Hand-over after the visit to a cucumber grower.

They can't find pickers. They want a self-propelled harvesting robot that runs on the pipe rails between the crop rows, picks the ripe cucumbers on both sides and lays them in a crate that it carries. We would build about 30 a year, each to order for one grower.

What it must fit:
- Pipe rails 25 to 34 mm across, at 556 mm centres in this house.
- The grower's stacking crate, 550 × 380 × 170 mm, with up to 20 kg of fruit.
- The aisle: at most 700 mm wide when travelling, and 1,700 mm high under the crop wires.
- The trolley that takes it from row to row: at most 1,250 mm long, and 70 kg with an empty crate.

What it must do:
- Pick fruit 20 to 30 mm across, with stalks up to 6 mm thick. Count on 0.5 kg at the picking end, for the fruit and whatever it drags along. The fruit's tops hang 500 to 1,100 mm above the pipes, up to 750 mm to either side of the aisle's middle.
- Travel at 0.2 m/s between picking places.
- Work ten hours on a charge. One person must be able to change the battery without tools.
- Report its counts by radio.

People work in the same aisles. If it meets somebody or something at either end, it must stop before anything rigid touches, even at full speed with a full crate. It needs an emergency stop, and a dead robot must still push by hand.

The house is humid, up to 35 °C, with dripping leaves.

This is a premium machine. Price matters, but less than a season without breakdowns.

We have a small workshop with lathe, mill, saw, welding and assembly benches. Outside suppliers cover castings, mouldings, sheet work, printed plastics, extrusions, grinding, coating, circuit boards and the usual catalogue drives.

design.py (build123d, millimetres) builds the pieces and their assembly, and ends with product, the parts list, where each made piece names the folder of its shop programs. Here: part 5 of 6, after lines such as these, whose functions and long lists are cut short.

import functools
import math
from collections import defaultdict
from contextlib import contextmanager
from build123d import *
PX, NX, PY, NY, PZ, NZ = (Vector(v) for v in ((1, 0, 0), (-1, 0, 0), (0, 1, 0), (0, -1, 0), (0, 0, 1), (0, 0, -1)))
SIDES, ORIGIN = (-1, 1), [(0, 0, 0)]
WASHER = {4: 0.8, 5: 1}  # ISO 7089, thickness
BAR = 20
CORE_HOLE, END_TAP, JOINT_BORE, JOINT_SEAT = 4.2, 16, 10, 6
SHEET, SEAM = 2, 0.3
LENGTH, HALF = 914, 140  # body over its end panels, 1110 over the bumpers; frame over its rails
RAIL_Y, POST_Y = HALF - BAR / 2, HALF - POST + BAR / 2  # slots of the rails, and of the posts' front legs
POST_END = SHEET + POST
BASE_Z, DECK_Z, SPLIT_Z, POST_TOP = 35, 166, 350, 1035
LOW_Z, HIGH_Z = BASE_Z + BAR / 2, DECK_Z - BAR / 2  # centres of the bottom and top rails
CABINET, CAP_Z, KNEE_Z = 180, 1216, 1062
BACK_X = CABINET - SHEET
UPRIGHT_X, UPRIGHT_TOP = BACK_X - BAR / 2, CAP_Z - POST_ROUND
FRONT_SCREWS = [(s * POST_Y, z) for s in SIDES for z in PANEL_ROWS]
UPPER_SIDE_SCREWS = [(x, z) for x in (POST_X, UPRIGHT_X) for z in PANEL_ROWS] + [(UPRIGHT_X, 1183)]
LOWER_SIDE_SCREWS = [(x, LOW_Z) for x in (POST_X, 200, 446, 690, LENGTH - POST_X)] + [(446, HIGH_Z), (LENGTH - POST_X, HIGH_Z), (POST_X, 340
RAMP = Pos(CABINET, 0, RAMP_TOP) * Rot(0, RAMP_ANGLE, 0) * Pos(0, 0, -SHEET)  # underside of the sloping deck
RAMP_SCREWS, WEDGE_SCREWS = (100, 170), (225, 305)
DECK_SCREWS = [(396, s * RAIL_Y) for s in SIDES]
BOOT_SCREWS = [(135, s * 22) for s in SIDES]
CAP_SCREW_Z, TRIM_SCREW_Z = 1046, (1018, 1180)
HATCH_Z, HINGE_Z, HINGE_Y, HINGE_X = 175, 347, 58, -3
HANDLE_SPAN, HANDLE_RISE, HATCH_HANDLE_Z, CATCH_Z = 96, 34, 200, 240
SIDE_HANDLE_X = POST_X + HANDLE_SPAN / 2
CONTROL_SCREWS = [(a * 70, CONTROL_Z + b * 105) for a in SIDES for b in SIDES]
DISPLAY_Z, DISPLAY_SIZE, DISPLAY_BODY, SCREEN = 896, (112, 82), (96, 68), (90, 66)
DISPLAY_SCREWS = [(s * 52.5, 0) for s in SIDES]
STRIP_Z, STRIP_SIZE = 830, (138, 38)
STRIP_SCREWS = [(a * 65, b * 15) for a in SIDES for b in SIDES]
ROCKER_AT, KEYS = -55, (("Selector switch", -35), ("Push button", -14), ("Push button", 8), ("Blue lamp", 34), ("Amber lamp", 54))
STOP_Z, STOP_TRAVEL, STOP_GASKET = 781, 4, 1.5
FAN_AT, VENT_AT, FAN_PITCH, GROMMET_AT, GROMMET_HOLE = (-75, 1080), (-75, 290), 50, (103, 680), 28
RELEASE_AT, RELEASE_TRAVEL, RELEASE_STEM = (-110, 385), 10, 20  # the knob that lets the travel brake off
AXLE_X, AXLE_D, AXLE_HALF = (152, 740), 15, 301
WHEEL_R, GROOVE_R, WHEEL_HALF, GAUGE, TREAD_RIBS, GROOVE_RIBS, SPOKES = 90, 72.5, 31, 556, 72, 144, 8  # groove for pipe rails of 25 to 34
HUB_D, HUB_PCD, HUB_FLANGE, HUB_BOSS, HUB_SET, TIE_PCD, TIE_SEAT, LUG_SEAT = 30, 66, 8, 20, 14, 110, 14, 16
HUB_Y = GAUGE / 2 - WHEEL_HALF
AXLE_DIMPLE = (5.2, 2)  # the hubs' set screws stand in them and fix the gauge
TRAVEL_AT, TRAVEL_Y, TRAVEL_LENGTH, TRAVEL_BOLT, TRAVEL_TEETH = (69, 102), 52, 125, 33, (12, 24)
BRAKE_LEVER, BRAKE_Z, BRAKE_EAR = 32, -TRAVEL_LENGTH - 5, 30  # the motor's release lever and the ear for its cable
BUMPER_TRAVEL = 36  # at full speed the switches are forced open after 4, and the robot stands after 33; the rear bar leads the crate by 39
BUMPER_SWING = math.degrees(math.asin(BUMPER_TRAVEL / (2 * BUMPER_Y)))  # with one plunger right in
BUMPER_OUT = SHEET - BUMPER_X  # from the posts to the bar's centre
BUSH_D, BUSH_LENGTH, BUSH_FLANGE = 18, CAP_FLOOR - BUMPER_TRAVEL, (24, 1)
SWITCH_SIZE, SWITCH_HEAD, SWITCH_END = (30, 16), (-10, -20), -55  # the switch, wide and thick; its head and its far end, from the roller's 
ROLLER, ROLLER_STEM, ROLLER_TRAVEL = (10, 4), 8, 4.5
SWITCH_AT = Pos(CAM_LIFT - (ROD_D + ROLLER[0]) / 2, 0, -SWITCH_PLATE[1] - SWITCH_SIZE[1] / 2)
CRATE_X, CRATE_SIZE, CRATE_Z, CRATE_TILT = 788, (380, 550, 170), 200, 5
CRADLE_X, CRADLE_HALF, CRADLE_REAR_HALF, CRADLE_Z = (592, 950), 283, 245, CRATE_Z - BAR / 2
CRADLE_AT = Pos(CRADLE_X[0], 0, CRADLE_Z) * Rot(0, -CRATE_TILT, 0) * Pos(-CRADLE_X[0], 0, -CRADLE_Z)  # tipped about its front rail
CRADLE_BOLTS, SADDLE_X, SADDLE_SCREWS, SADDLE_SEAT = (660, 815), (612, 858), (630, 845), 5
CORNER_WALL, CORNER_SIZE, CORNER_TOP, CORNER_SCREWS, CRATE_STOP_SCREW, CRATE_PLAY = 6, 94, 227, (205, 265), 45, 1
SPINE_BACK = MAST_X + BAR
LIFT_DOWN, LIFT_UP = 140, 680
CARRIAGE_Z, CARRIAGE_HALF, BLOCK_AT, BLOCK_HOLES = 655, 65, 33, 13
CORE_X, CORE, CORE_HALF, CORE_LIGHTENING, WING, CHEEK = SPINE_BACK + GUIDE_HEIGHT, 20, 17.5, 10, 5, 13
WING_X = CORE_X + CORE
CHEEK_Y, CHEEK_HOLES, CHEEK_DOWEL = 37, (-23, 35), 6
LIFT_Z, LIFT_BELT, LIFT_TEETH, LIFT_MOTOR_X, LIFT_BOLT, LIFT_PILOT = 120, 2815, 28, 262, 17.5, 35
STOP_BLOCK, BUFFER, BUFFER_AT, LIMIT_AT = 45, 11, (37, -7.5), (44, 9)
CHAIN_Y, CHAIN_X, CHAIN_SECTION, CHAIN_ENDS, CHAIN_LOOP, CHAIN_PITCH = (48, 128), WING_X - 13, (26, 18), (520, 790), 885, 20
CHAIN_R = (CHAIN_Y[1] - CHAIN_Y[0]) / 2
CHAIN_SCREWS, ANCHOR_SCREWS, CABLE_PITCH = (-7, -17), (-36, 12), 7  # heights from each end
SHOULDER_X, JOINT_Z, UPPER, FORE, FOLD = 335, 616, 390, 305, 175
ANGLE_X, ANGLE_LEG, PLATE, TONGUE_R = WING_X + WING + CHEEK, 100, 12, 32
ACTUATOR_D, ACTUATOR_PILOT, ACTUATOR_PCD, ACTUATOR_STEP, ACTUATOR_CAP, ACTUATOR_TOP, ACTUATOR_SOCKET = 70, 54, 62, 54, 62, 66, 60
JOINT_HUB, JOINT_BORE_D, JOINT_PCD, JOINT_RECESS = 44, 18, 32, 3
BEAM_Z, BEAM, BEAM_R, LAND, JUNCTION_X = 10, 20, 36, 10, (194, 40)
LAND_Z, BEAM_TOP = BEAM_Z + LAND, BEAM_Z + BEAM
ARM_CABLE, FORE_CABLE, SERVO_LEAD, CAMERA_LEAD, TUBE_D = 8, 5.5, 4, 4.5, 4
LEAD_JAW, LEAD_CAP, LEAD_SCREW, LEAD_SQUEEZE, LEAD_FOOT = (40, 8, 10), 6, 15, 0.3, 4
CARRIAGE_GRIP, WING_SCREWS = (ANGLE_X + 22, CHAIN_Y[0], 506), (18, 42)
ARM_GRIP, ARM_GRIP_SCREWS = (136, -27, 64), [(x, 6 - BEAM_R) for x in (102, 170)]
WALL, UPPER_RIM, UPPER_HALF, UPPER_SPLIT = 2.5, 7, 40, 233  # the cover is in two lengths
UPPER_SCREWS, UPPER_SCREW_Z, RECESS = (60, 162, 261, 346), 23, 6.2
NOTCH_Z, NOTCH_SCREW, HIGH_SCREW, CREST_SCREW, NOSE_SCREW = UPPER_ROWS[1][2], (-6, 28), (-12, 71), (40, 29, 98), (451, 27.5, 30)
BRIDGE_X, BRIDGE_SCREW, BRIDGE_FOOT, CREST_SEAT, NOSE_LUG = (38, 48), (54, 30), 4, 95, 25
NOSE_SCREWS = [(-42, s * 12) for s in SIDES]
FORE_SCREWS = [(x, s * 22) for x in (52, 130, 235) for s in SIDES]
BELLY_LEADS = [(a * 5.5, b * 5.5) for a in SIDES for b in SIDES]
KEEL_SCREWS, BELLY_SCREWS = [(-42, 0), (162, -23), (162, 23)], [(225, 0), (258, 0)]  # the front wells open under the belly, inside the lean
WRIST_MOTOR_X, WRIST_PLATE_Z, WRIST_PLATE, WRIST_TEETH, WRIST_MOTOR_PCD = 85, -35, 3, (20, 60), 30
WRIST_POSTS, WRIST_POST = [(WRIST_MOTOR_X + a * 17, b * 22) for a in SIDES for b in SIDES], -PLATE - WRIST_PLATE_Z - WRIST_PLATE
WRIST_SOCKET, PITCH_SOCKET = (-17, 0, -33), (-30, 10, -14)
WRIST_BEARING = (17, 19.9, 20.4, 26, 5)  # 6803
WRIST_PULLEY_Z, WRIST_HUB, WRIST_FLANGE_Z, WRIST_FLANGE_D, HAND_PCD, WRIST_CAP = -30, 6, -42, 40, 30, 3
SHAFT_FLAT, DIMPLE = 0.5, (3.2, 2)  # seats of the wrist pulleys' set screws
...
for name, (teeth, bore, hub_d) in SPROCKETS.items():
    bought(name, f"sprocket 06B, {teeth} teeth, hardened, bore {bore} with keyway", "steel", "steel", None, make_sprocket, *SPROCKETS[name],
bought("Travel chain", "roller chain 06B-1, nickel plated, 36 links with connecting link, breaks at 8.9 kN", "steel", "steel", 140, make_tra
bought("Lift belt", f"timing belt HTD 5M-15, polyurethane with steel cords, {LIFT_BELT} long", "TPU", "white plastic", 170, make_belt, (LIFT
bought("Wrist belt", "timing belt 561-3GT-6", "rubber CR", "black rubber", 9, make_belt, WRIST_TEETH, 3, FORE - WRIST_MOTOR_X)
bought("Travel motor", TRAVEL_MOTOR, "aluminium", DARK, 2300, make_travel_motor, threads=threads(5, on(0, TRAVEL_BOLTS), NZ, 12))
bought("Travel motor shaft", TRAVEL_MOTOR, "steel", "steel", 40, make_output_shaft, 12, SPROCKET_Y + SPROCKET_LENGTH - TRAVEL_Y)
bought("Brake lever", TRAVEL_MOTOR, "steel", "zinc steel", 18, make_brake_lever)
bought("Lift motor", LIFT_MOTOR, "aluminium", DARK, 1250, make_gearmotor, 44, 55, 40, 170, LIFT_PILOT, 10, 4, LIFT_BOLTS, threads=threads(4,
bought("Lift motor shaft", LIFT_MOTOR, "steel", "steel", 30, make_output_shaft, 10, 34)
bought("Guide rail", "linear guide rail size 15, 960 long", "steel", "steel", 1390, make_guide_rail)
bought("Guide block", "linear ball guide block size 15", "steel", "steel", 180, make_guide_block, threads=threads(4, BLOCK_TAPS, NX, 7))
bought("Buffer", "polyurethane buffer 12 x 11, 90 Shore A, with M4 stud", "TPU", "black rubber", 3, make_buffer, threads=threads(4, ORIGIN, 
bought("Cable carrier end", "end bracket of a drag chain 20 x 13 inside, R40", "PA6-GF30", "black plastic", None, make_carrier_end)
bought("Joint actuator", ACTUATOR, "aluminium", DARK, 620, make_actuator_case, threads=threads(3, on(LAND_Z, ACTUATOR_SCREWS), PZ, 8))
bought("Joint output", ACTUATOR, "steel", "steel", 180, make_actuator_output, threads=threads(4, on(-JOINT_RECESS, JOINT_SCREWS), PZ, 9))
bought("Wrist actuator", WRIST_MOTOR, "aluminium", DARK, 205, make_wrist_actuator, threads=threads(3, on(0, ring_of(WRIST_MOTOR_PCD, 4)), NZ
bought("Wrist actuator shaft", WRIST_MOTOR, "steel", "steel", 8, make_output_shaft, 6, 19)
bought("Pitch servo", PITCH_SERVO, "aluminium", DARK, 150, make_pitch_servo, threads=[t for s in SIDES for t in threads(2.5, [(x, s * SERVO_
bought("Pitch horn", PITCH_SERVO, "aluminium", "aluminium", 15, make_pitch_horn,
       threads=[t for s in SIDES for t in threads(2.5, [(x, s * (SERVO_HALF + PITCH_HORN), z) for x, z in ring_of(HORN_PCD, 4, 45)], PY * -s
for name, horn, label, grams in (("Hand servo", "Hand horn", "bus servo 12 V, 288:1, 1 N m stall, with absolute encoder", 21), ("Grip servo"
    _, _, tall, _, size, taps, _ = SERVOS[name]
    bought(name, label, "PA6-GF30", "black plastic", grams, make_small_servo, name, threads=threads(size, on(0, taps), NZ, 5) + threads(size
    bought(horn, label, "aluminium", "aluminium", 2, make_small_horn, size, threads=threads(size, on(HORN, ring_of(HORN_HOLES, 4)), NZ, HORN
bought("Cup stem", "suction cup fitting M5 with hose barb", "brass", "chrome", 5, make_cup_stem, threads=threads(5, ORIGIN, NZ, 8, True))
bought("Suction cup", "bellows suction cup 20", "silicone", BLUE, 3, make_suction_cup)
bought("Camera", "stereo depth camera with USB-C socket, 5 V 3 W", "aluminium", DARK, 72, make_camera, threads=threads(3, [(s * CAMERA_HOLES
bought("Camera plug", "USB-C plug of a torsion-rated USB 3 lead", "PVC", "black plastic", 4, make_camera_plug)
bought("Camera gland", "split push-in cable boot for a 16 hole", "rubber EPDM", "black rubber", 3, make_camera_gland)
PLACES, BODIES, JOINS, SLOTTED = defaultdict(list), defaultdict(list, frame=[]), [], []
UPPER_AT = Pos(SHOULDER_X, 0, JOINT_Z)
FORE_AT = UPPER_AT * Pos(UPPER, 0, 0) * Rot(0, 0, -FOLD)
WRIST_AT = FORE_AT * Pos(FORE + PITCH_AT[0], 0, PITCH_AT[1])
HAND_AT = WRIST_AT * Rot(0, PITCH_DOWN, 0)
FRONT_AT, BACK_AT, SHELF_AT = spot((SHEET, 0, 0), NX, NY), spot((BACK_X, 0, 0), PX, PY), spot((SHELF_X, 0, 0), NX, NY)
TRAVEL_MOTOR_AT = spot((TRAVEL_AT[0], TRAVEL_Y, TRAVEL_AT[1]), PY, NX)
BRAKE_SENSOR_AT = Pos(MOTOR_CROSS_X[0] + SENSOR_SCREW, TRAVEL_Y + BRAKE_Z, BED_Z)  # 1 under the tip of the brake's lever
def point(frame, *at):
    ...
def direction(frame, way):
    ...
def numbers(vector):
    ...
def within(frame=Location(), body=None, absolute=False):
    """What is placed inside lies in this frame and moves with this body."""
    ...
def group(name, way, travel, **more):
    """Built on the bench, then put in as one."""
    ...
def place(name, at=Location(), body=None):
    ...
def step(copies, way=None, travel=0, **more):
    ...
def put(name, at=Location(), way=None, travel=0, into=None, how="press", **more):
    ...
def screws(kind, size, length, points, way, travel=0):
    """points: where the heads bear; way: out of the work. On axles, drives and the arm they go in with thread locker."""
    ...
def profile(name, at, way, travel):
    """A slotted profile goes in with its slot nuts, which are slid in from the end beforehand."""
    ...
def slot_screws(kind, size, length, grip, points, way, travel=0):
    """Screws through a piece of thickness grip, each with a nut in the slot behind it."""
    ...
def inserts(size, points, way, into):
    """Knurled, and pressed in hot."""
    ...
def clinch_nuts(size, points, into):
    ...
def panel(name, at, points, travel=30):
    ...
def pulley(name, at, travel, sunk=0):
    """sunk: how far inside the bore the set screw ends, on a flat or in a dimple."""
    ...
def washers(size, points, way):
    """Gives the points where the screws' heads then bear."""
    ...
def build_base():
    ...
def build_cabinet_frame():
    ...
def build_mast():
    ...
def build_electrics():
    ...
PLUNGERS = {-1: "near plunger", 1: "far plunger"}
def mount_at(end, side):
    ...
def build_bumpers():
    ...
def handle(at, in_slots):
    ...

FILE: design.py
def build_skin():
    for s in SIDES:
        with group(f"deck wedge {s + 2}", PZ, 30):
            inserts(4, [ramp_point(x, s * RAIL_Y) for x in RAMP_SCREWS], RAMP_UP, put("Deck wedge", Pos(0, s * RAIL_Y, 0)))
    slot_screws("Button", 4, 8, 4, [(x, s * RAIL_Y, DECK_Z + 4) for x in WEDGE_SCREWS for s in SIDES], PZ, 80)
    with group("sloping deck with boot", PX, 130):
        inserts(4, [ramp_point(x, y, SHEET) for x, y in BOOT_SCREWS], -RAMP_UP, put("Mast boot"))
        put("Sloping deck", RAMP, -RAMP_UP, 20)
        screws("Button", 4, 8, [ramp_point(x, y) for x, y in BOOT_SCREWS], -RAMP_UP)
    screws("Button", 4, 8, [ramp_point(x, s * RAIL_Y, SHEET) for x in RAMP_SCREWS for s in SIDES], RAMP_UP)
    panel("Deck", Pos(0, 0, DECK_Z), DECK_SCREWS)
    for name, s in (("Near trim", -1), ("Far trim", 1)):
        with group(name + " with inserts", PZ, 50):
            trim = put(name)
            inserts(4, [(SHEET, s * POST_Y, CAP_SCREW_Z)], NX, trim)
            inserts(4, [(UPRIGHT_X, s * POST_Y, CAP_Z - SHEET)], PZ, trim)
        slot_screws("Button", 4, 10, 6, [(POST_END + 6, s * RAIL_Y, TRIM_SCREW_Z[0])], PX)
        slot_screws("Button", 4, 10, 6, [(UPRIGHT_X, s * (HALF - BAR - 6), TRIM_SCREW_Z[1])], PY * -s, 40)
    with group("cap with antennas", CAP_OUT, 60):
        put("Cap panel")
        seats = [spot(p, CAP_OUT, NX - CAP_OUT * CAP_OUT.dot(NX)) for p in ANTENNAS]
        put("Antenna jack", seats, CAP_OUT, 15)
        put("Antenna nut", [spot(p - CAP_OUT * SHEET, -CAP_OUT) for p in ANTENNAS], -CAP_OUT, 12)
        put("Antenna", seats, CAP_OUT, 15)
    screws("Button", 4, 8, [(0, s * POST_Y, CAP_SCREW_Z) for s in SIDES], NX)
    screws("Button", 4, 8, [(UPRIGHT_X, s * POST_Y, CAP_Z) for s in SIDES], PZ)
    for s in SIDES:
        for name, points in (("Lower side", LOWER_SIDE_SCREWS), ("Upper side", UPPER_SIDE_SCREWS)):
            put(name, spot((0, s * (HALF + SHEET / 2) + SHEET / 2, 0), NY, PX), PY * s, AXLE_HALF - HALF + 10)
            slot_screws("Button", 4, 6, SHEET, [(x, s * (HALF + SHEET), z) for x, z in points], PY * s)
        handle(spot((SIDE_HANDLE_X, s * (HALF + SHEET), HIGH_Z), PY * s, PX), True)
    with within(FRONT_AT):
        with group("front panel with hatch", PZ, 60):
            front = put("Front panel")
            clinch_nuts(3, hinge_holes(1), front)
            clinch_nuts(4, CONTROL_SCREWS, front)
            hinges = [Pos(s * HINGE_Y, HINGE_Z, SHEET - HINGE_X) for s in SIDES]
            for at in hinges:
                step([place("Fixed leaf", at), place("Hatch leaf", at * Rot(0, 0, 180), "hatch")], PZ, 15)
            screws("Button", 3, 6, on(2 * SHEET, hinge_holes(1)), PZ)
            with within(body="hatch"):
                with group("hatch with handle", NZ, 60):
                    hatch = put("Hatch")
                    clinch_nuts(3, hinge_holes(-1), hatch)
                    clinch_nuts(4, [(s * HANDLE_SPAN / 2, HATCH_HANDLE_Z) for s in SIDES], hatch)
                    handle(Pos(0, HATCH_HANDLE_Z, SHEET), False)
                screws("Button", 3, 6, on(2 * SHEET, hinge_holes(-1)), PZ)
        slot_screws("Button", 4, 6, SHEET, on(SHEET, FRONT_SCREWS), PZ)
        with within(Pos(0, 0, SHEET)):
            with group("control plate with controls", PZ, 60):
                put("Control plate")
                step([place(name, Pos(0, DISPLAY_Z, SHEET)) for name in ("Display", "Screen")], PZ, 40)
                screws("Button", 3, 6, [(x, DISPLAY_Z + z, 0) for x, z in DISPLAY_SCREWS], NZ)
                with within(Pos(0, STRIP_Z, SHEET)):
                    strip = put("Switch strip", way=PZ, travel=10)
                    screws("Button", 2.5, 6, on(SHEET, STRIP_SCREWS), PZ)
                    put("Nut M2.5", [spot(p, NZ) for p in on(-SHEET, STRIP_SCREWS)], NZ, 8)
                    put("Rocker switch", Pos(ROCKER_AT, 0, SHEET) * Rot(0, 0, 90), PZ, 25, strip, "snap")
                    step([place(name, Pos(x, 0, SHEET)) for name, x in KEYS], PZ, 35)
                    put("Ring nut M12", [spot((x, 0, 0), NZ) for _, x in KEYS], NZ, 35)
                put("Stop gasket", Pos(0, STOP_Z, SHEET), PZ, 10)
                with within(Pos(0, STOP_Z, SHEET + 0.8 * STOP_GASKET)):
                    step([place("Stop switch"), place("Stop mushroom", body="stop button")], PZ, 50)
                put("Ring nut M22", spot((0, STOP_Z, 0), NZ), NZ, 50)
            screws("Button", 4, 8, on(SHEET, CONTROL_SCREWS), PZ)


def build_wheels():
    for k, (x, body, half) in enumerate(zip(AXLE_X, ("front axle", "rear axle"), ("Drive wheel half", "Idler wheel half"))):
        for s in SIDES:
            with within(spot((x, s * HUB_Y, WHEEL_R), PY * s, PZ), body):
                put("Key", Pos(0, 0, WHEEL_HALF), PX, 10, f"Axle-{k + 1}")
                with group(f"{body} wheel {s + 2}", PZ, 90):
                    put(half, Pos(0, 0, WHEEL_HALF) * Rot(180, 0, 0))
                    put(half, Pos(0, 0, WHEEL_HALF), PZ, 20)
                    if k == 0:
                        screws("Cap", 5, 35, on(WHEEL_HALF + TIE_SEAT, ring_of(TIE_PCD, 4)), PZ)
                        put("Lock nut M5", [spot(p, NZ) for p in on(WHEEL_HALF - TIE_SEAT, ring_of(TIE_PCD, 4))], NZ, 25)
                    put("Wheel hub", way=NZ, travel=60)
                    seat = WHEEL_HALF + (WHEEL_HALF if k else LUG_SEAT)
                    lugs = on(seat, ring_of(HUB_PCD, 4, 45))
                    screws("Cap", 5, seat + HUB_FLANGE, washers(5, lugs, PZ) if k else lugs, PZ)
                screws("Set", 5, 10, [(0, AXLE_D / 2 - AXLE_DIMPLE[1] + 10, -HUB_SET)], PY)
                if k == 0:
                    put("Axle cap", Pos(0, 0, AXLE_HALF - HUB_Y), PZ, 15)
                    screws("Cap", 6, 12, [(0, 0, AXLE_HALF - HUB_Y + 3)], PZ)


def build_cradle():
    for s in SIDES:
        with group(f"cradle saddle {s + 2}", PZ, 30):
            inserts(5, [cradle_point(x, s * RAIL_Y) for x in CRADLE_BOLTS], CRADLE_UP, put("Cradle saddle", Pos(0, s * RAIL_Y, 0)))
    slot_screws("Button", 5, 12, SHEET + SADDLE_SEAT, [(x, s * RAIL_Y, DECK_Z + SHEET + SADDLE_SEAT) for x in SADDLE_SCREWS for s in SIDES], PZ, 50)
    with within(CRADLE_AT):
        with group("cradle", PZ, 40):
            profile("Cradle front rail", spot((CRADLE_X[0], -CRADLE_HALF, CRADLE_Z), PY, NX), None, 0)
            put("Cradle bearer", [spot((CRADLE_X[0] + BAR / 2, s * RAIL_Y, CRADLE_Z), PX, PZ) for s in SIDES], PX, 20)
            profile("Cradle rear rail", spot((CRADLE_X[1], -CRADLE_REAR_HALF, CRADLE_Z), PY, PX), PX, 20)
            for x, out in zip(CRADLE_X, (NX, PX)):
                screws("Button", 5, 25, [Vector(x, s * RAIL_Y, CRADLE_Z) + out * (BAR / 2 - JOINT_SEAT) for s in SIDES], out)
            for name, s in (("Near crate corner", -1), ("Far crate corner", 1)):
                put(name, Pos(CRADLE_X[0], s * CRADLE_HALF, CRADLE_Z), PZ, 40)
                screws("Cap", 5, 16, washers(5, [(CRADLE_X[0], s * (CRADLE_HALF + CORNER_WALL), CRADLE_Z)], PY * s), PY * s)
                slot_screws("Cap", 4, 12, CORNER_WALL + WASHER[4], washers(4, [(CRADLE_X[0] - BAR / 2 - CORNER_WALL, s * y, CRADLE_Z) for y in CORNER_SCREWS], NX), NX)
            put("Crate stop", Pos(CRADLE_X[1], 0, CRADLE_Z), PX, 20)
            slot_screws("Button", 4, 10, CORNER_WALL, [(CRADLE_X[1] + BAR / 2 + CORNER_WALL, s * CRATE_STOP_SCREW, CRADLE_Z) for s in SIDES], PX, 30)
        screws("Cap", 5, 20, [(x, s * RAIL_Y, CRATE_Z - JOINT_SEAT) for x in CRADLE_BOLTS for s in SIDES], PZ)


GRIP_AT, CUT_AT = Pos(GRIP_SERVO) * Rot(180, 0, 0), Pos(CUT_SERVO)


def build_finger(name, side, way):
    with within(Pos(IDLE_FINGER[0], side * IDLE_FINGER[1], FINGER_Z) * Rot(0, 0, -side * FINGER_SHUT), name.lower()):
        with group(name + " with pads", way, 40):
            jaw = put(name)
            for end in SIDES:
                middle = JAW_SEAT - PAD_SIZE[0] / 2 - 0.4
                seat, out = Vector(*jaw_point(side, end, middle), FINGER / 2), Vector(jaw_point(side, end, middle, -1)) - Vector(jaw_point(side, end, middle))
                put("Finger pad", spot(seat, out, PZ.cross(out)), PY * -side, 10, jaw, "glue")
        if side < 0:
            screws("Cap", 2.5, 8, on(FINGER_SEAT, ring_of(HORN_HOLES, 4)), NZ)

def build_hand():
    low, high = HAND_Z
    body = put("Hand body")
    inserts(3, [(FORK, y, z) for y, z in FORK_SCREWS], NX, body)
    inserts(3, on(high, LID_SCREWS + SHROUD_SCREWS + CAMERA_FEET) + on(BLADE_Z, BLADE_SCREWS), PZ, body)
    inserts(3, on(CUP_SEAT, CUP_SCREWS), NZ, body)
    put("Dowel 3x16", [Pos(p) for p in on(BLADE_DOWEL_Z, BLADE_DOWELS)], PZ, 20, body)
    build_finger("Idle finger", 1, PX)
    put("Finger pivot", Pos(PIVOT_SEAT), PZ, 50)
    step([place("Grip servo", GRIP_AT), place("Grip horn", GRIP_AT * Rot(0, 0, -FINGER_SHUT), "drive finger")], PZ, 40)
    step([place("Hand servo", CUT_AT), place("Hand horn", CUT_AT * Rot(0, 0, CRANK_ANGLE), "cut crank")], PZ, 40)
    screws("Cap", 2.5, 6, servo_screws("Grip servo", GRIP_SERVO), NZ)
    screws("Cap", 2, 10, servo_screws("Hand servo", CUT_SERVO), NZ)
    build_finger("Drive finger", -1, NZ)
    with group("suction cup on its bracket", NZ, 20):
        put("Cup bracket")
        stem = put("Cup stem", spot((CUP_X, 0, CUP_Z), PX), PX, 20)
        put("Nut M5", spot((CUP_X - SHEET, 0, CUP_Z), NX), NX, 20)
        put("Suction cup", spot((CUP_X, 0, CUP_Z), PX), PX, 15, stem, "snap")
    screws("Button", 3, 6, on(CUP_SEAT - SHEET, CUP_SCREWS), NZ)
    with within(CUT_AT * Pos(0, 0, HORN) * Rot(0, 0, CRANK_ANGLE), "cut crank"):
        with group("crank with pin", PZ, 15):
            put("Dowel", Pos(CRANK_R, 0, 0), PZ, 10, put("Cut crank"))
        screws("Cap", 2, 5, on(CRANK, ring_of(HORN_HOLES, 2, 90)), PZ)
    with group("scissors", PZ, 15):
        put("Fixed blade", FIXED_BLADE_AT)
        with within(body="blade"):
            put("Moving blade", Pos(BLADE_X, 0, BLADE_Z + BLADE + 0.02) * Rot(0, 0, BLADE_OPEN), PZ, 10)
        put("Wave washer", Pos(BLADE_X, 0, BLADE_Z + BLADE + BLADE_PIVOT - 0.55), PZ, 10)  # presses the edges together
        put("Blade pivot", Pos(BLADE_X, 0, BLADE_Z + BLADE + BLADE_PIVOT), PZ, 12)
        put("Lock nut M3", spot((BLADE_X, 0, BLADE_Z), NZ), NZ, 10)
    screws("Button", 3, 6, on(BLADE_Z + BLADE, BLADE_SCREWS), PZ)
    put("Hand lid", way=PZ, travel=20)
    put("Blade shroud", way=PZ, travel=20)
    screws("Button", 3, 20, on(HAND_TOP, LID_SCREWS + SHROUD_SCREWS), PZ)
    put("Hand fork", way=NX, travel=20)
    screws("Button", 3, 6, [(FORK - SHEET, y, z) for y, z in FORK_SCREWS], NX)
    put("Camera bracket", way=PZ, travel=20)
    screws("Button", 3, 6, on(high + SHEET, CAMERA_FEET), PZ)
    with within(spot((CAMERA_X, 0, CAMERA_Z), PX, PY)):
        housing = put("Camera housing", way=PZ, travel=20)
        camera = put("Camera", Pos(0, 0, SHEET), PZ, 35)
        screws("Button", 3, 8, [(s * CAMERA_HOLES, 0, -SHEET) for s in SIDES], NZ)
        middle = CAMERA_SIZE[2] / 2 + SHEET
        put("Camera plug", spot((CAMERA_SIZE[0] / 2, 0, middle), PX, PZ), PX, 25, camera)
        put("Camera gland", spot((CAMERA_END, 0, middle), PX, PZ), PX, 20, housing)


JUNCTIONS = (Pos(JUNCTION_X[0], 0, BEAM_TOP) * Rot(0, 0, -90), Pos(JUNCTION_X[1], 0, -PLATE) * Rot(180, 0, 0) * Rot(0, 0, -90))  # in the upper link and the forearm


def junction_block(at):
    with within(at):
        put("Junction block", way=PZ, travel=20)
        screws("Button", 4, 8, on(SHEET, unit_ears("Junction block")), PZ)


def lead_clamp(name, at, way):
    with within(Pos(at)):
        with group(name + " with inserts", way, 30):
            inserts(3, JAW_SCREWS, PY, put(name))


def lead_cap(at):
    """It goes on once the leads are laid, with the shoulder at mid range."""
    with within(Pos(at)):
        put("Lead clamp cap", way=PY, travel=15)
        screws("Cap", 3, 10, [(x, LEAD_CAP, z) for x, _, z in JAW_SCREWS], PY)


def joint_dowel(plate):
    """It clocks the actuator's output in its seat."""
    put("Dowel 4x12", Pos(*JOINT_DOWEL, -JOINT_RECESS - 6), PZ, 15, plate)


def build_forearm():
    beam = put("Forearm beam")
    joint_dowel(beam)
    for k in (2, 1):
        at = Pos(FORE, 0, -k * WRIST_BEARING[4])
        _, outer = step([place("Wrist bearing inner", at, "wrist"), place("Wrist bearing outer", at)], PZ, 25)
        JOINS.append([outer, beam, "press"])
    with within(Pos(FORE, 0, 0), "wrist"):
        with group("wrist shaft with pulley", NZ, 20):
            shaft = put("Wrist shaft")
            put("Dowel", Pos(HAND_PCD / 2, 0, WRIST_FLANGE_Z - SERVO_SHEET), NZ, 12, shaft)
            pulley("Wrist pulley", Pos(0, 0, WRIST_PULLEY_Z), 35, DIMPLE[1])
        put("Wrist cap", way=PZ, travel=10)
        screws("Countersunk", 4, 12, [(0, 0, WRIST_CAP)], PZ)
    junction_block(JUNCTIONS[1])
    put("Wrist standoff", [Pos(p) for p in on(-PLATE, WRIST_POSTS)], NZ, 20)
    with group("wrist drive", NZ, 30):
        put("Wrist motor plate", Pos(0, 0, WRIST_PLATE_Z))
        with within(Pos(WRIST_MOTOR_X, 0, WRIST_PLATE_Z)):
            step([place("Wrist actuator"), place("Wrist actuator shaft", Rot(0, 0, 45), "wrist motor")], NZ, 25)
            screws("Button", 3, 8, on(WRIST_PLATE, ring_of(WRIST_MOTOR_PCD, 4)), PZ)
            with within(body="wrist motor"):
                pulley("Wrist pinion", Pos(0, 0, WRIST_PULLEY_Z - WRIST_PLATE_Z) * Rot(0, 0, 45), 20, SHAFT_FLAT)
    put("Wrist belt", Pos(WRIST_MOTOR_X, 0, WRIST_PULLEY_Z + WRIST_HUB + 1.5), in_place="wound")  # endless: slipped over both pulleys with the motor slid in
    screws("Cap", 3, 8, on(WRIST_PLATE_Z, WRIST_POSTS), NZ)
    put("Forearm nose", way=PZ, travel=45)
    put("Forearm cover", way=PZ, travel=45)
    screws("Button", 3, 8, on(FORE_SEAT, NOSE_SCREWS + FORE_SCREWS), PZ)


def build_arm():
    with within(body="carriage"):
        lead_clamp("Carriage lead clamp", CARRIAGE_GRIP, PX)
        screws("Cap", 3, 8, [(WING_X + WING + LEAD_FOOT, CHAIN_Y[0], CARRIAGE_GRIP[2] + z) for z in WING_SCREWS], PX)
    with within(Pos(0, 0, CARRIAGE_Z), "carriage"):
        with within(Pos(SHOULDER_X, 0, JOINT_Z - CARRIAGE_Z)):
            with group("shoulder bracket with dowel", PX, 20):
                joint_dowel(put("Shoulder bracket"))
        screws("Countersunk", 5, 30, [(ANGLE_X + PLATE, s * CHEEK_Y, z) for s in SIDES for z in CHEEK_HOLES], PX)
    with within(UPPER_AT, "upper arm"):
        with group("upper link", PZ, 100):
            beam = put("Upper beam")
            put("Dowel", [Pos(p) for p in on(LAND_Z - 4, LAND_DOWELS)], PZ, 10, beam)
            for at, output_at, other in zip(ACTUATORS, (Location(), UPPER_AT.inverse() * FORE_AT), ("carriage", "forearm")):
                step([place("Joint actuator", at), place("Joint output", output_at, other)], PZ, 30)
            screws("Cap", 3, 16, on(BEAM_Z, LAND_SCREWS), NZ)
            junction_block(JUNCTIONS[0])
            with group("cable bridge with inserts", PZ, 70):
                bridge = put("Cable bridge")
                for s in SIDES:
                    inserts(3, [(HIGH_SCREW[0], s * BEAM_R, HIGH_SCREW[1])], PY * s, bridge)
                    inserts(3, [(NOTCH_SCREW[0], s * NOTCH_SCREW[1], NOTCH_Z - WALL), (CREST_SCREW[0], s * CREST_SCREW[1], CREST_SEAT)], PZ, bridge)
            screws("Cap", 3, 10, on(BEAM_TOP + BRIDGE_FOOT, BRIDGE_SCREWS), PZ)
            lead_clamp("Arm lead clamp", ARM_GRIP, PZ)
            screws("Cap", 3, 10, on(BEAM_TOP + LEAD_FOOT, ARM_GRIP_SCREWS), PZ)
        with within(body="carriage"):
            screws("Cap", 4, 16, on(-PLATE, JOINT_SCREWS), NZ)
            put("Cable bush", way=NZ, travel=85, into="Shoulder bracket-1")
    with within(FORE_AT, "forearm"):
        with group("forearm", NZ, 20):
            build_forearm()
        screws("Cap", 4, 16, on(-PLATE, JOINT_SCREWS), NZ, 40)
        put("Cable bush", way=NZ, travel=115, into="Forearm beam-1")
        put("Keel", way=NZ, travel=90)
        screws("Cap", 3, 10, on(-PLATE - 3, KEEL_SCREWS), NZ, 95)
        with group("belly with grommet", NZ, 35):
            put("Belly grommet", CABLE_EXIT, KEEL_FACE.z_dir, 10, put("Belly"), "snap")
        screws("Cap", 3, 6, on(-PLATE - 3, BELLY_SCREWS), NZ, 35)
    with within(body="carriage"):
        lead_cap(CARRIAGE_GRIP)
    with within(UPPER_AT, "upper arm"):
        lead_cap(ARM_GRIP)
        put("Shoulder cover", way=PZ, travel=100)
        with group("elbow cover with lid", PZ, 100):
            with group("nose lid with inserts", None, 0):
                lid = put("Nose lid")
                for s in SIDES:
                    inserts(3, [(NOSE_SCREW[0], s * NOSE_LUG, NOSE_SCREW[2])], PY * s, lid)
            put("Elbow cover", way=PZ, travel=40)
            for s in SIDES:
                screws("Button", 3, 6, [(NOSE_SCREW[0], s * NOSE_SCREW[1], NOSE_SCREW[2])], PY * s)
        for s in SIDES:
            screws("Button", 3, 8, [(x, s * (UPPER_HALF - 2), UPPER_SCREW_Z) for x in UPPER_SCREWS], PY * s)
            screws("Button", 3, 6, [(HIGH_SCREW[0], s * (UPPER_HALF - 2), HIGH_SCREW[1])], PY * s)
            screws("Button", 3, 6, [(NOTCH_SCREW[0], s * NOTCH_SCREW[1], NOTCH_Z), (CREST_SCREW[0], s * CREST_SCREW[1], CREST_SCREW[2])], PZ)
    with within(WRIST_AT, "wrist"):
        put("Servo bracket", way=NZ, travel=20)
        screws("Button", 4, 10, [(x - PITCH_AT[0], y, WRIST_FLANGE_Z - PITCH_AT[1] - SERVO_SHEET) for x, y in ring_of(HAND_PCD, 4, 45)], NZ, 50)
        step([place("Pitch servo"), place("Pitch horn", Rot(0, PITCH_DOWN, 0), "hand")], NZ, 40)
        for s in SIDES:
            screws("Button", 2.5, 6, [(x, s * (SERVO_HALF + SERVO_SHEET), z) for x, z in SERVO_SCREWS], PY * s)
    with within(HAND_AT, "hand"):
        with group("hand", direction(HAND_AT.inverse(), NZ), 40):
            build_hand()
        for s in SIDES:
            screws("Button", 2.5, 5, [(x, s * FORK_HALF, z) for x, z in ring_of(HORN_PCD, 4, 45)], PY * s)


@functools.cache
def shape(name):
    return MAKERS[name]()


def copies(name):
    return [at * shape(name) for at in PLACES[name]]


def tidy(steps):
    """Leaves out the steps of profiles that got no nuts."""
    return [{**entry, "steps": tidy(entry["steps"])} if "group" in entry else entry for entry in steps if entry.get("put", True)]


def build():
    for stage in (build_base, build_cabinet_frame, build_mast, build_electrics, build_bumpers, build_skin, build_wheels, build_cradle, build_arm):
        stage()
    crate = put("Crate", CRADLE_AT * Pos(CRATE_X, 0, CRATE_Z), path=[numbers(CRADLE_UP * 40), [0, -600, 0]])
    JOINS.extend([crate, seat, "rests"] for seat in ("Cradle bearer-1", "Cradle bearer-2", "Cradle rear rail-1", "Near crate corner-1", "Far crate corner-1"))


def joint(name, kind, parent, body, frame, at, axis, span=None, **more):
    return {"name": name, "type": kind, "on": parent, "moves": body, "at": numbers(point(frame, at)), "axis": numbers(direction(frame, axis)), **({"range": list(span)} if span else {}), **more}


def bumper_joints(end):
    near, far = (f"{end} {name}" for name in PLUNGERS.values())
    return [joint(end + " bumper", "slide", "frame", near, mount_at(end, -1), (0, 0, BUSH_LENGTH / 2), NZ, (0, BUMPER_TRAVEL)),
            joint(end + " bumper far", "slide", "frame", far, mount_at(end, 1), (0, 0, BUSH_LENGTH / 2), NZ, (0, BUMPER_TRAVEL)),
            joint(end + " bumper swing", "hinge", near, end + " bumper", mount_at(end, -1), (0, 0, BUMPER_OUT), PY, [s * round(BUMPER_SWING, 2) for s in SIDES]),
            *[joint(f"{end} {name} switch", "slide", "frame", f"{end} {name} roller", mount_at(end, s) * SWITCH_AT, (sum(SWITCH_HEAD) / 2, 0, 0), NX, (0, ROLLER_TRAVEL)) for s, name in PLUNGERS.items()]]


def drive(name, case, output, rated, peak, speed, **more):
    return {"joint": name, "by": [case, output], "rated": rated, "peak": peak, "speed": speed, **more}


# ---------------------------------------------------------------- cables and tubes
POWER, PLUS, SIGNAL, TUBE = "black rubber", "red rubber", "grey plastic", "white plastic"
LANES, TRUNKS, DROP_Z, BASE_LANES = (52, 59, 66), (88, 96, 104, 112), 345, (120, 128, 136, 144)  # in front of the units, beside them, and under the deck
OVER_DRIVE_Z = 150  # between the travel drive and the front cross member

def cable(d, finish, *stretches):
    """stretches: (body, corners) or (body, corners, radius); each corner is rounded, to four diameters if no radius is given."""
    corners = [(body, Vector(p), radius[0] if radius else 4 * d) for body, points, *radius in stretches for p in points]
    _, points, radii = zip(*corners)
    ways, lengths = zip(*[((b - a).normalized(), (b - a).length) for a, b in zip(points, points[1:])])
    want = [0, *[r * math.tan(math.radians(a.get_angle(b)) / 2) for r, a, b in zip(radii[1:], ways, ways[1:])], 0]
    through = [(corners[0][0], points[0], ways[0])]
    for k in range(1, len(ways)):
        lead = want[k] * min(1, lengths[k - 1] / (want[k - 1] + want[k] + 0.01), lengths[k] / (want[k] + want[k + 1] + 0.01))
        through += [(corners[k][0], points[k] - ways[k - 1] * lead, ways[k - 1]), (corners[k][0], points[k] + ways[k] * lead, ways[k])]
    through.append((corners[-1][0], points[-1], ways[-1]))
    apart = [a for a, b in zip(through, through[1:]) if (b[1] - a[1]).length > 1] + through[-1:]
    return {"d": d, "finish": finish, "through": [[body, numbers(at), numbers(way)] for body, at, way in apart]}


def socket(name, k, copy=0):
    (_, _, deep), _, places = UNITS[name]
    (x, z), (across, up) = places[copy], unit_sockets(name)[k]
    return point(SHELF_AT, x + across, z + up, SHELF + deep - SOCKET_DEPTH)


def header(name):
    x, y, *_ = BOARD_PLUGS.get(name, BOARD_USB)
    return point(SHELF_AT, x, BOARD_Z + y, BOARD_LIFT + SHELF + 2.6)


def lead_out(end, x, y=None):
    """From a socket out to the lane x, and along that to the trunk y."""
    return [end, (x, end.Y, end.Z), *([(x, y, end.Z)] if y else [])]


def patch(d, finish, a, b, lane, trunk=None):
    return cable(d, finish, ("frame", lead_out(a, LANES[lane], trunk) + lead_out(b, LANES[lane], trunk)[::-1]))


def to_base(d, finish, start, lane, side, k, z, *rest):
    """Down beside the battery and through hole k of a grommet in its tray, to the height z."""
    x, y = ENTRY_X + ENTRY_HOLES[k], side * ENTRY_Y
    return cable(d, finish, ("frame", [*lead_out(start, LANES[lane], y), (x, y, DROP_Z), (x, y, z), *rest]))


def seen_from(frame, *points):
    return [point(frame, *p) for p in points]


def power_cables():
    """Battery, main fuses, both contactors, branch fuses, and on to the drivers and the arm's terminals."""
    rocker, over = point(FRONT_AT, ROCKER_AT, STRIP_Z, 3 * SHEET - 17), BED_TOP + BATTERY_SIZE[2] + 11
    poles = [Vector(BATTERY_X + 14, s * 6, PLUG_Z + PLUG_NECK[1] / 2) for s in SIDES]
    first, second = (functools.partial(socket, "Contactor", copy=k) for k in (0, 1))
    return [
        *[cable(5, finish, ("frame", [pole, (pole.X, pole.Y, over), (LANES[2], pole.Y, over), *lead_out(socket("Fuse holder", k), LANES[2])[::-1]])) for k, (pole, finish) in enumerate(zip(poles, (PLUS, POWER)))],
        patch(5, PLUS, socket("Fuse holder", 2), first(1), 2),
        patch(5, PLUS, first(2), second(1), 1),
        patch(5, PLUS, second(2), socket("Branch fuses", 0), 2),
        patch(5, POWER, socket("Fuse holder", 3), socket("Branch fuses", 1), 1),
        patch(3, PLUS, second(5), socket("Precharge relay", 1), 0),
        patch(3, PLUS, socket("Precharge relay", 0), socket("Precharge resistor", 0), 2),
        patch(3, PLUS, socket("Precharge resistor", 1), second(6), 1),
        patch(3, PLUS, socket("Fuse holder", 4), rocker + PZ * 2.5, 0, TRUNKS[2]),
        patch(3, PLUS, rocker - PZ * 2.5, socket("Converter", 0), 1),
        patch(3, POWER, socket("Fuse holder", 5), socket("Converter", 5), 2, TRUNKS[3]),
        patch(4, POWER, socket("Converter", 1), header("supply"), 2),
        patch(4, POWER, socket("Converter", 2), socket("Vision computer", 0), 2),
        patch(3, POWER, socket("Converter", 4), socket("Router", 0), 2),
        patch(3, PLUS, socket("Converter", 3), first(3), 1, TRUNKS[1]),
        patch(3, PLUS, first(4), second(3), 0),
        patch(3, PLUS, second(4), socket("Branch fuses", 2), 0),
        patch(7, POWER, socket("Branch fuses", 7), socket("Lift driver", 0), 2),
        patch(7, POWER, socket("Branch fuses", 4), socket("Travel driver", 3), 2),
        *[patch(d, POWER, socket("Branch fuses", fuse), socket("Arm terminals", k), k) for k, (fuse, d) in enumerate(((3, 6), (5, 5), (6, 5)))],
    ]


def cabinet_cables():
    stop, fan = point(FRONT_AT, 0, STOP_Z, 2 * SHEET - 44), Vector(BACK_X - 12, FAN_AT[0] - 15, FAN_AT[1] - 30)
    return [
        patch(4, SIGNAL, socket("Safety relay", 3), stop, 1, -TRUNKS[0]),
        patch(4, SIGNAL, socket("Safety relay", 4), header("safety"), 0, -TRUNKS[1]),
        *[patch(4, SIGNAL, socket("Safety relay", k), socket("Contactor", 0, copy), 1) for copy, k in enumerate((0, 5))],
        patch(4, SIGNAL, socket("Safety relay", 9), socket("Precharge relay", 2), 0),
        patch(4, SIGNAL, socket("Safety relay", 7), socket("Lift driver", 3), 1),
        patch(4, SIGNAL, socket("Safety relay", 6), socket("Travel driver", 2), 0),
        patch(3, SIGNAL, header("drive bus"), socket("Lift driver", 1), 1),
        patch(3, SIGNAL, socket("Lift driver", 2), socket("Travel driver", 1), 1),
        patch(3, SIGNAL, header("arm bus"), socket("Arm terminals", 3), 0),
        patch(3, SIGNAL, header("pump"), socket("Vacuum pump", 0), 2, -TRUNKS[0]),
        patch(3, SIGNAL, header("valve"), socket("Release valve", 2), 0, TRUNKS[0]),
        patch(3, SIGNAL, header("pressure"), socket("Pressure sensor", 1), 2, TRUNKS[3]),
        patch(4, SIGNAL, header("display"), point(FRONT_AT, -10, DISPLAY_Z - 20, 2 * SHEET - 32), 2),
        *[patch(2.5, SIGNAL, header("keys") + PY * (10 - 5 * k), point(FRONT_AT, x, STRIP_Z, 3 * SHEET - 26), 1) for k, (_, x) in enumerate(KEYS)],
        patch(4, SIGNAL, header("USB"), socket("Vision computer", 2), 0),
        patch(4, "blue plastic", socket("Vision computer", 3), socket("Router", 1), 2),
        cable(3, SIGNAL, ("frame", [fan, fan - PZ * 40, (LANES[0], -TRUNKS[3], fan.Z - 100), *lead_out(header("fan"), LANES[0], -TRUNKS[3])[::-1]])),
        *[cable(3, POWER, ("frame", [at - CAP_OUT * 10, at - CAP_OUT * 32, (120, at.Y, 1130), (LANES[k], -TRUNKS[2], 1000), *lead_out(socket("Router", 2 + k), LANES[k], -TRUNKS[2])[::-1]])) for k, at in enumerate(ANTENNAS)],
        patch(TUBE_D, TUBE, socket("Vacuum pump", 1), socket("Release valve", 0), 2),
        patch(TUBE_D, TUBE, socket("Release valve", 1), socket("Vacuum filter", 0), 1),
        patch(TUBE_D, TUBE, socket("Vacuum filter", 2), socket("Pressure sensor", 0), 0),
    ]


def bumper_cable(end, side, inlet, lane, k):
    """The four cores of one safety switch, from their own socket of the safety relay and through hole k of a grommet."""
    bend, gland = seen_from(mount_at(end, side) * SWITCH_AT, (SWITCH_END - 22, 0, 0), (SWITCH_END, 0, 0))
    if end == "front":
        z, way = OVER_DRIVE_Z, on(OVER_DRIVE_Z, [(ENTRY_X + ENTRY_HOLES[k], bend.Y), (bend.X, bend.Y)])
    else:
        z, way = BASE_LANES[0], [(LENGTH - 120, side * ENTRY_Y, BASE_LANES[0]), (LENGTH - 60, bend.Y, bend.Z)]
    return to_base(5, SIGNAL, socket("Safety relay", inlet), lane, side, k, z, *way, bend, gland)


def base_cables():
    brake = point(BRAKE_SENSOR_AT, -10, -4, 5)
    lift_socket, limit_x = Vector(LIFT_MOTOR_X + 152, 10, LIFT_Z + 24), SPINE_BACK + LIMIT_AT[0] - 9
    travel_socket = point(TRAVEL_MOTOR_AT, -5, 34.5, 6 - TRAVEL_LENGTH)
    low, high = CARRIAGE_Z - CARRIAGE_HALF - LIFT_DOWN - BUFFER + 4, CARRIAGE_Z + CARRIAGE_HALF + LIFT_UP + BUFFER - 4
    knob, lever, drop = point(BACK_AT, *RELEASE_AT, SHEET - RELEASE_STEM), point(TRAVEL_MOTOR_AT, -3, -BRAKE_LEVER, BRAKE_Z), ENTRY_X + ENTRY_HOLES[4]
    cables = [
        to_base(8, "orange rubber", socket("Lift driver", 4), 1, 1, 4, lift_socket.Z, (lift_socket.X, ENTRY_Y, lift_socket.Z), lift_socket),
        to_base(8, "orange rubber", socket("Travel driver", 0), 0, -1, 0, travel_socket.Z, travel_socket),
        bumper_cable("front", -1, 2, 0, 1),
        bumper_cable("front", 1, 1, 0, 0),
        bumper_cable("rear", -1, 11, 2, 3),
        bumper_cable("rear", 1, 10, 2, 1),
        to_base(3, SIGNAL, socket("Safety relay", 8), 1, -1, 2, brake.Z, (brake.X, -ENTRY_Y, brake.Z), brake),
        # The Bowden cable of the travel brake
        cable(4, POWER, ("release knob", [knob]), ("frame", [(drop, knob.Y, knob.Z), (drop, -ENTRY_Y, TRAY_Z - 20), (drop, lever.Y, lever.Z)]), ("brake lever", [lever])),
    ]
    for k, (name, z, s) in enumerate((("lower limit", low, 1), ("upper limit", high, -1)), 1):  # up inside the mast, taped to its side, clear of blocks and belt
        lane_x, lane_y, lane_z = SPINE_BACK + 10, (COVER_IN - 2) * s, BASE_LANES[k]
        cables.append(to_base(3, SIGNAL, header(name), 1, 1, k + 1, lane_z, (lane_x, ENTRY_Y, lane_z), (lane_x, lane_y, lane_z), (lane_x, lane_y, z),
                              (lane_x + 9, 17 * s, z), (limit_x - 3, 17 * s, z), (limit_x, s * (LIMIT_AT[1] + 4), z)))
    return cables


def carrier_loop(x):
    return [(x, y, CHAIN_LOOP + CHAIN_R) for y in CHAIN_Y[::-1]]


def to_shoulder(start, lane, k, bore, direct=False):
    """Out through the grommet, along the drag chain, through the carriage's clamp, and up through the shoulder at the place bore; a direct lead rises slantwise from its socket."""
    x, y, z = CHAIN_X + CABLE_PITCH * k, GROMMET_AT[0], GROMMET_AT[1] + CABLE_PITCH * k
    under, low, rise = JOINT_Z - PLATE - 26, CHAIN_ENDS[0] - 50 + CABLE_PITCH * k, CARRIAGE_GRIP[0] - CABLE_PITCH * k
    return [("frame", [*lead_out(start, LANES[lane], None if direct else y + 4), (LANES[lane], y + 4, z), (130, y, z), (x, y, z), (x, CHAIN_Y[1], z + 40), (x, CHAIN_Y[1], CHAIN_ENDS[1] + CHAIN_PITCH)]),
            ("carriage", [*carrier_loop(x), (x, CHAIN_Y[0], low), (rise, CHAIN_Y[0], low), (rise, CHAIN_Y[0], under), *seen_from(UPPER_AT, (*bore, under - JOINT_Z), (*bore, 0))])]


def shoulder_coil(k, bore):
    """Out of the shoulder, over the bridge, round the service coil beside the other two leads, and up through the upper link's clamp."""
    shift, r, (x, y, z) = -CABLE_PITCH * k, SHOULDER_COIL_R, ARM_GRIP
    square = [(r, r), (r, -r), (-r, -r), (-r, r)]
    coil = [(SHOULDER_COIL_X + shift + n * SHOULDER_COIL_PITCH / 4, square[n % 4][0], ACTUATOR_SOCKET + square[n % 4][1]) for n in range(round(4 * SHOULDER_TURNS))]
    return [("upper arm", seen_from(UPPER_AT, (*bore, SHOULDER_LANE_Z), (BRIDGE_X[0] + 4 + shift / 2, -4 - shift, SHOULDER_LANE_Z))),
            ("upper arm", seen_from(UPPER_AT, *coil, (x + shift, y, ACTUATOR_SOCKET - r), *[(x + shift, y, z + s * LEAD_JAW[2] / 2) for s in SIDES]), r)]


def through_elbow(bore, start, turns=4, first=0):
    """Round the service coil, whose quarter turns count from the angle start; then over the elbow actuator and down its hollow shaft; bore lies in the upper link's frame."""
    corners = [(COIL_X + k * COIL_PITCH / 4, math.radians(start - 90 * k)) for k in range(first, round(4 * turns) + 1)]
    coil = [(x, COIL_R * math.sqrt(2) * math.cos(a), ACTUATOR_SOCKET + COIL_R * math.sqrt(2) * math.sin(a)) for x, a in corners]
    return ("upper arm", seen_from(UPPER_AT, *coil, (UPPER - 45, bore[1], ELBOW_LANE_Z), (UPPER + bore[0], bore[1], ELBOW_LANE_Z), (UPPER + bore[0], bore[1], -PLATE - 32)))


def through_keel(lead):
    """Past the wrist actuator and out through that hole of the belly's grommet."""
    across, up = BELLY_LEADS[lead]
    y, z = math.copysign(24.5, across), -47 + 0.6 * up
    return seen_from(FORE_AT, (WRIST_MOTOR_X - 25, y, z), (WRIST_MOTOR_X + 22, y, z), (WRIST_MOTOR_X + 52, across, z + 4)) + seen_from(FORE_AT * CABLE_EXIT, (across, up, -16), (across, up, 22))


def junction(link, k, lead):
    """From socket k of the junction block in the upper link or the forearm, straight out by lead."""
    depth, at = UNITS["Junction block"][0][2] - SOCKET_DEPTH, unit_sockets("Junction block")[k]
    return seen_from((UPPER_AT, FORE_AT)[link] * JUNCTIONS[link], (*at, depth), (*at, depth + lead))


SHOULDER_LANE_Z, ELBOW_LANE_Z = ACTUATOR_TOP + 24, ACTUATOR_TOP + 19
BORE_PLACES = ((-3.9, 0), (3, 4), (3, -4))  # power, camera and vacuum side by side in the hollow shafts
# The three leads through the shoulder are torsion rated, laid in at mid range, and loose from clamp to clamp: their coil winds and unwinds as the shoulder turns
SHOULDER_COIL_X, SHOULDER_COIL_PITCH, SHOULDER_COIL_R, SHOULDER_TURNS = 72, 3 * CABLE_PITCH, 30, 2.5
# The three leads to the forearm are laid likewise, loose from the upper link's clamp and junction block to the keel: a second coil spreads the elbow's twist over 0.8 m
COIL_X, COIL_PITCH, COIL_R = 230, 21, 20


def arm_cables():
    power, camera, vacuum = BORE_PLACES
    socket_z, plug = BEAM_TOP + UNITS["Junction block"][0][2] - SOCKET_DEPTH, (CAMERA_X + CAMERA_SIZE[2] / 2 + SHEET, CAMERA_SIZE[0] / 2 + USB_GRIP[2], CAMERA_Z)
    shoulder, elbow = (point(UPPER_AT * at, ACTUATOR_PLUG) for at in ACTUATORS)
    cut, grip = seen_from(CUT_AT, *servo_sockets("Hand servo")), seen_from(GRIP_AT, *servo_sockets("Grip servo"))
    wrist = Vector(WRIST_MOTOR_X, 0, WRIST_PLATE_Z) + Vector(WRIST_SOCKET)
    jaw_top, arch = ARM_GRIP[2] + LEAD_JAW[2] / 2, 3.5 * ARM_CABLE

    def from_clamp(k, rise, *more):
        return ("upper arm", seen_from(UPPER_AT, *on(jaw_top + rise, [(ARM_GRIP[0] - CABLE_PITCH * k, ARM_GRIP[1]), *more])))

    return [
        # The drag chain, 546 long, is drawn as a cable whose bend rides on the carriage; its links roll through a bend that rises half as far
        cable(CHAIN_SECTION[1], "black plastic", ("frame", [(CHAIN_X, CHAIN_Y[1], CHAIN_ENDS[1] + CHAIN_PITCH)]), ("carriage", [*carrier_loop(CHAIN_X), (CHAIN_X, CHAIN_Y[0], CHAIN_ENDS[0] + CHAIN_PITCH)])),
        cable(ARM_CABLE, POWER, *to_shoulder(socket("Arm terminals", 4), 2, 0, power, direct=True), *shoulder_coil(0, power), from_clamp(0, arch), ("upper arm", junction(0, 1, jaw_top + arch - socket_z)[::-1])),
        *[cable(6, POWER, ("upper arm", [*junction(0, k, ACTUATOR_SOCKET - socket_z), end])) for k, end in ((0, shoulder), (2, elbow))],
        cable(FORE_CABLE, POWER, ("upper arm", junction(0, 3, ACTUATOR_SOCKET + COIL_R - socket_z)), through_elbow(power, 135, first=1), ("forearm", junction(1, 3, 21)[::-1])),
        cable(SERVO_LEAD, POWER, ("forearm", [*junction(1, 0, -PLATE - 11 - wrist.Z), point(FORE_AT, wrist)])),
        cable(SERVO_LEAD, TUBE, ("forearm", junction(1, 2, 27) + through_keel(1)), ("wrist", seen_from(WRIST_AT, (-75, 20, -76), (-30, 12, -72), PITCH_SOCKET))),
        cable(SERVO_LEAD, POWER, ("forearm", junction(1, 1, 27) + through_keel(3)), ("wrist", seen_from(WRIST_AT, (-52, 28, -56), (-32, 36, -108))),
              ("hand", seen_from(HAND_AT, (80, 66, -50), (55, 46, cut[1].Z), (55, cut[1].Y, cut[1].Z), cut[1]))),
        cable(3, POWER, ("hand", seen_from(HAND_AT, cut[0], (55, cut[0].Y, cut[0].Z), (55, grip[1].Y, grip[1].Z), grip[1]))),
        cable(CAMERA_LEAD, POWER, *to_shoulder(socket("Vision computer", 1), 1, 1, camera), *shoulder_coil(1, camera), from_clamp(1, 4 * CAMERA_LEAD, (ARM_GRIP[0] + 16, COIL_R)), through_elbow(camera, 45),
              ("forearm", through_keel(0)), ("wrist", seen_from(WRIST_AT, (-48, 26, -40), (-28, 44, -120))),
              ("hand", seen_from(HAND_AT, (94, 82, -40), (plug[0], plug[1] + 24, plug[2]), plug))),
        cable(TUBE_D, TUBE, *to_shoulder(socket("Vacuum filter", 1), 0, -1, vacuum), *shoulder_coil(-1, vacuum), from_clamp(-1, 4 * TUBE_D), through_elbow(vacuum, 225, 4.25, first=1),
              ("forearm", through_keel(2)), ("wrist", seen_from(WRIST_AT, (-50, 20, -44), (-38, 40, -118))),
              ("hand", seen_from(HAND_AT, (76, 50, -52), (44, 22, -50), (54, 0, CUP_Z), (CUP_X - 10, 0, CUP_Z)))),
    ]


def harness():
    return power_cables() + cabinet_cables() + base_cables() + arm_cables()


if __name__ == "__main__":
    build()
    assembly = Compound(children=[
        *copies("Floor plate"),  # Floor plate
        *copies("Bottom rail"),  # Bottom rail
        *copies("Cross member"),  # Cross member
        *copies("Button screw M5x25"),  # Button screw M5x25
        *copies("Slot nut M4"),  # Slot nut M4
        *copies("Button screw M4x6"),  # Button screw M4x6
        *copies("Lower post"),  # Lower post
        *copies("Rear post"),  # Rear post
        *copies("Corner bracket"),  # Corner bracket
        *copies("Slot nut M5"),  # Slot nut M5
        *copies("Button screw M5x8"),  # Button screw M5x8
        *copies("Bearing riser"),  # Bearing riser
        *copies("Axle"),  # Axle
        *copies("Key"),  # Key
        *copies("Sprocket key"),  # Sprocket key
        *copies("Axle sprocket"),  # Axle sprocket
        *copies("Set screw M4x10"),  # Set screw M4x10
        *copies("Pillow block"),  # Pillow block
        *copies("Pillow ring"),  # Pillow ring
        *copies("Set screw M4x4"),  # Set screw M4x4
        *copies("Foot bush"),  # Foot bush
        *copies("Washer M5"),  # Washer M5
        *copies("Cap screw M5x25"),  # Cap screw M5x25
        *copies("Brake sensor"),  # Brake sensor
        *copies("Slot nut M3"),  # Slot nut M3
        *copies("Travel bracket"),  # Travel bracket
        *copies("Travel motor"),  # Travel motor
        *copies("Travel motor shaft"),  # Travel motor shaft
        *copies("Brake lever"),  # Brake lever
        *copies("Button screw M5x12"),  # Button screw M5x12
        *copies("Travel pinion"),  # Travel pinion
        *copies("Set screw M4x6"),  # Set screw M4x6
        *copies("Travel chain"),  # Travel chain
        *copies("Top rail"),  # Top rail
        *copies("Upright"),  # Upright
        *copies("Battery tray"),  # Battery tray
        *copies("Cable entry"),  # Cable entry
        *copies("Battery guide"),  # Battery guide
        *copies("Insert M3"),  # Insert M3
        *copies("Button screw M3x6"),  # Button screw M3x6
        *copies("Battery plug"),  # Battery plug
        *copies("Countersunk screw M3x6"),  # Countersunk screw M3x6
        *copies("Upper post"),  # Upper post
        *copies("Splice"),  # Splice
        *copies("Magnet catch"),  # Magnet catch
        *copies("Rear panel"),  # Rear panel
        *copies("Fan"),  # Fan
        *copies("Fan filter"),  # Fan filter
        *copies("Cap screw M4x40"),  # Cap screw M4x40
        *copies("Fan guard"),  # Fan guard
        *copies("Button screw M4x12"),  # Button screw M4x12
        *copies("Nut M4"),  # Nut M4
        *copies("Release bush"),  # Release bush
        *copies("Release knob"),  # Release knob
        *copies("Ring nut M12"),  # Ring nut M12
        *copies("Grommet"),  # Grommet
        *copies("Mast spine"),  # Mast spine
        *copies("Mast foot"),  # Mast foot
        *copies("Cap screw M5x20"),  # Cap screw M5x20
        *copies("Mast tie"),  # Mast tie
        *copies("Countersunk screw M5x10"),  # Countersunk screw M5x10
        *copies("Guide rail"),  # Guide rail
        *copies("Cap screw M4x14"),  # Cap screw M4x14
        *copies("Guide block"),  # Guide block
        *copies("Stop block"),  # Stop block
        *copies("Buffer"),  # Buffer
        *copies("Limit sensor"),  # Limit sensor
        *copies("Button screw M3x8"),  # Button screw M3x8
        *copies("Cap screw M5x50"),  # Cap screw M5x50
        *copies("Dowel 4x12"),  # Dowel 4x12
        *copies("Lift motor plate"),  # Lift motor plate
        *copies("Lift motor"),  # Lift motor
        *copies("Lift motor shaft"),  # Lift motor shaft
        *copies("Cap screw M4x16"),  # Cap screw M4x16
        *copies("Lift pulley"),  # Lift pulley
        *copies("Set screw M4x8"),  # Set screw M4x8
        *copies("Cap screw M5x16"),  # Cap screw M5x16
        *copies("Idler block"),  # Idler block
        *copies("Countersunk screw M5x25"),  # Countersunk screw M5x25
        *copies("Idler sleeve"),  # Idler sleeve
        *copies("Lift idler"),  # Lift idler
        *copies("Cap screw M6x35"),  # Cap screw M6x35
        *copies("Cover post"),  # Cover post
        *copies("Mast head"),  # Mast head
        *copies("Cap screw M4x35"),  # Cap screw M4x35
        *copies("Spine cap"),  # Spine cap
        *copies("Near mast side"),  # Near mast side
        *copies("Far mast side"),  # Far mast side
        *copies("Carriage core"),  # Carriage core
        *copies("Belt clamp"),  # Belt clamp
        *copies("Clamp cover"),  # Clamp cover
        *copies("Button screw M3x16"),  # Button screw M3x16
        *copies("Lift belt"),  # Lift belt
        *copies("Carriage wing"),  # Carriage wing
        *copies("Dowel 4x24"),  # Dowel 4x24
        *copies("Carriage cheek"),  # Carriage cheek
        *copies("Cap screw M4x30"),  # Cap screw M4x30
        *copies("Mast back"),  # Mast back
        *copies("Cap screw M5x14"),  # Cap screw M5x14
        *copies("Cap screw M5x12"),  # Cap screw M5x12
        *copies("Chain anchor"),  # Chain anchor
        *copies("Button screw M4x10"),  # Button screw M4x10
        *copies("Cable carrier end"),  # Cable carrier end
        *copies("Countersunk screw M3x8"),  # Countersunk screw M3x8
        *copies("Electronics plate"),  # Electronics plate
        *copies("Standoff"),  # Standoff
        *copies("IO board"),  # IO board
        *copies("Vision computer"),  # Vision computer
        *copies("Router"),  # Router
        *copies("Converter"),  # Converter
        *copies("Lift driver"),  # Lift driver
        *copies("Travel driver"),  # Travel driver
        *copies("Safety relay"),  # Safety relay
        *copies("Branch fuses"),  # Branch fuses
        *copies("Arm terminals"),  # Arm terminals
        *copies("Contactor"),  # Contactor
        *copies("Fuse holder"),  # Fuse holder
        *copies("Vacuum pump"),  # Vacuum pump
        *copies("Vacuum filter"),  # Vacuum filter
        *copies("Release valve"),  # Release valve
        *copies("Pressure sensor"),  # Pressure sensor
        *copies("Precharge resistor"),  # Precharge resistor
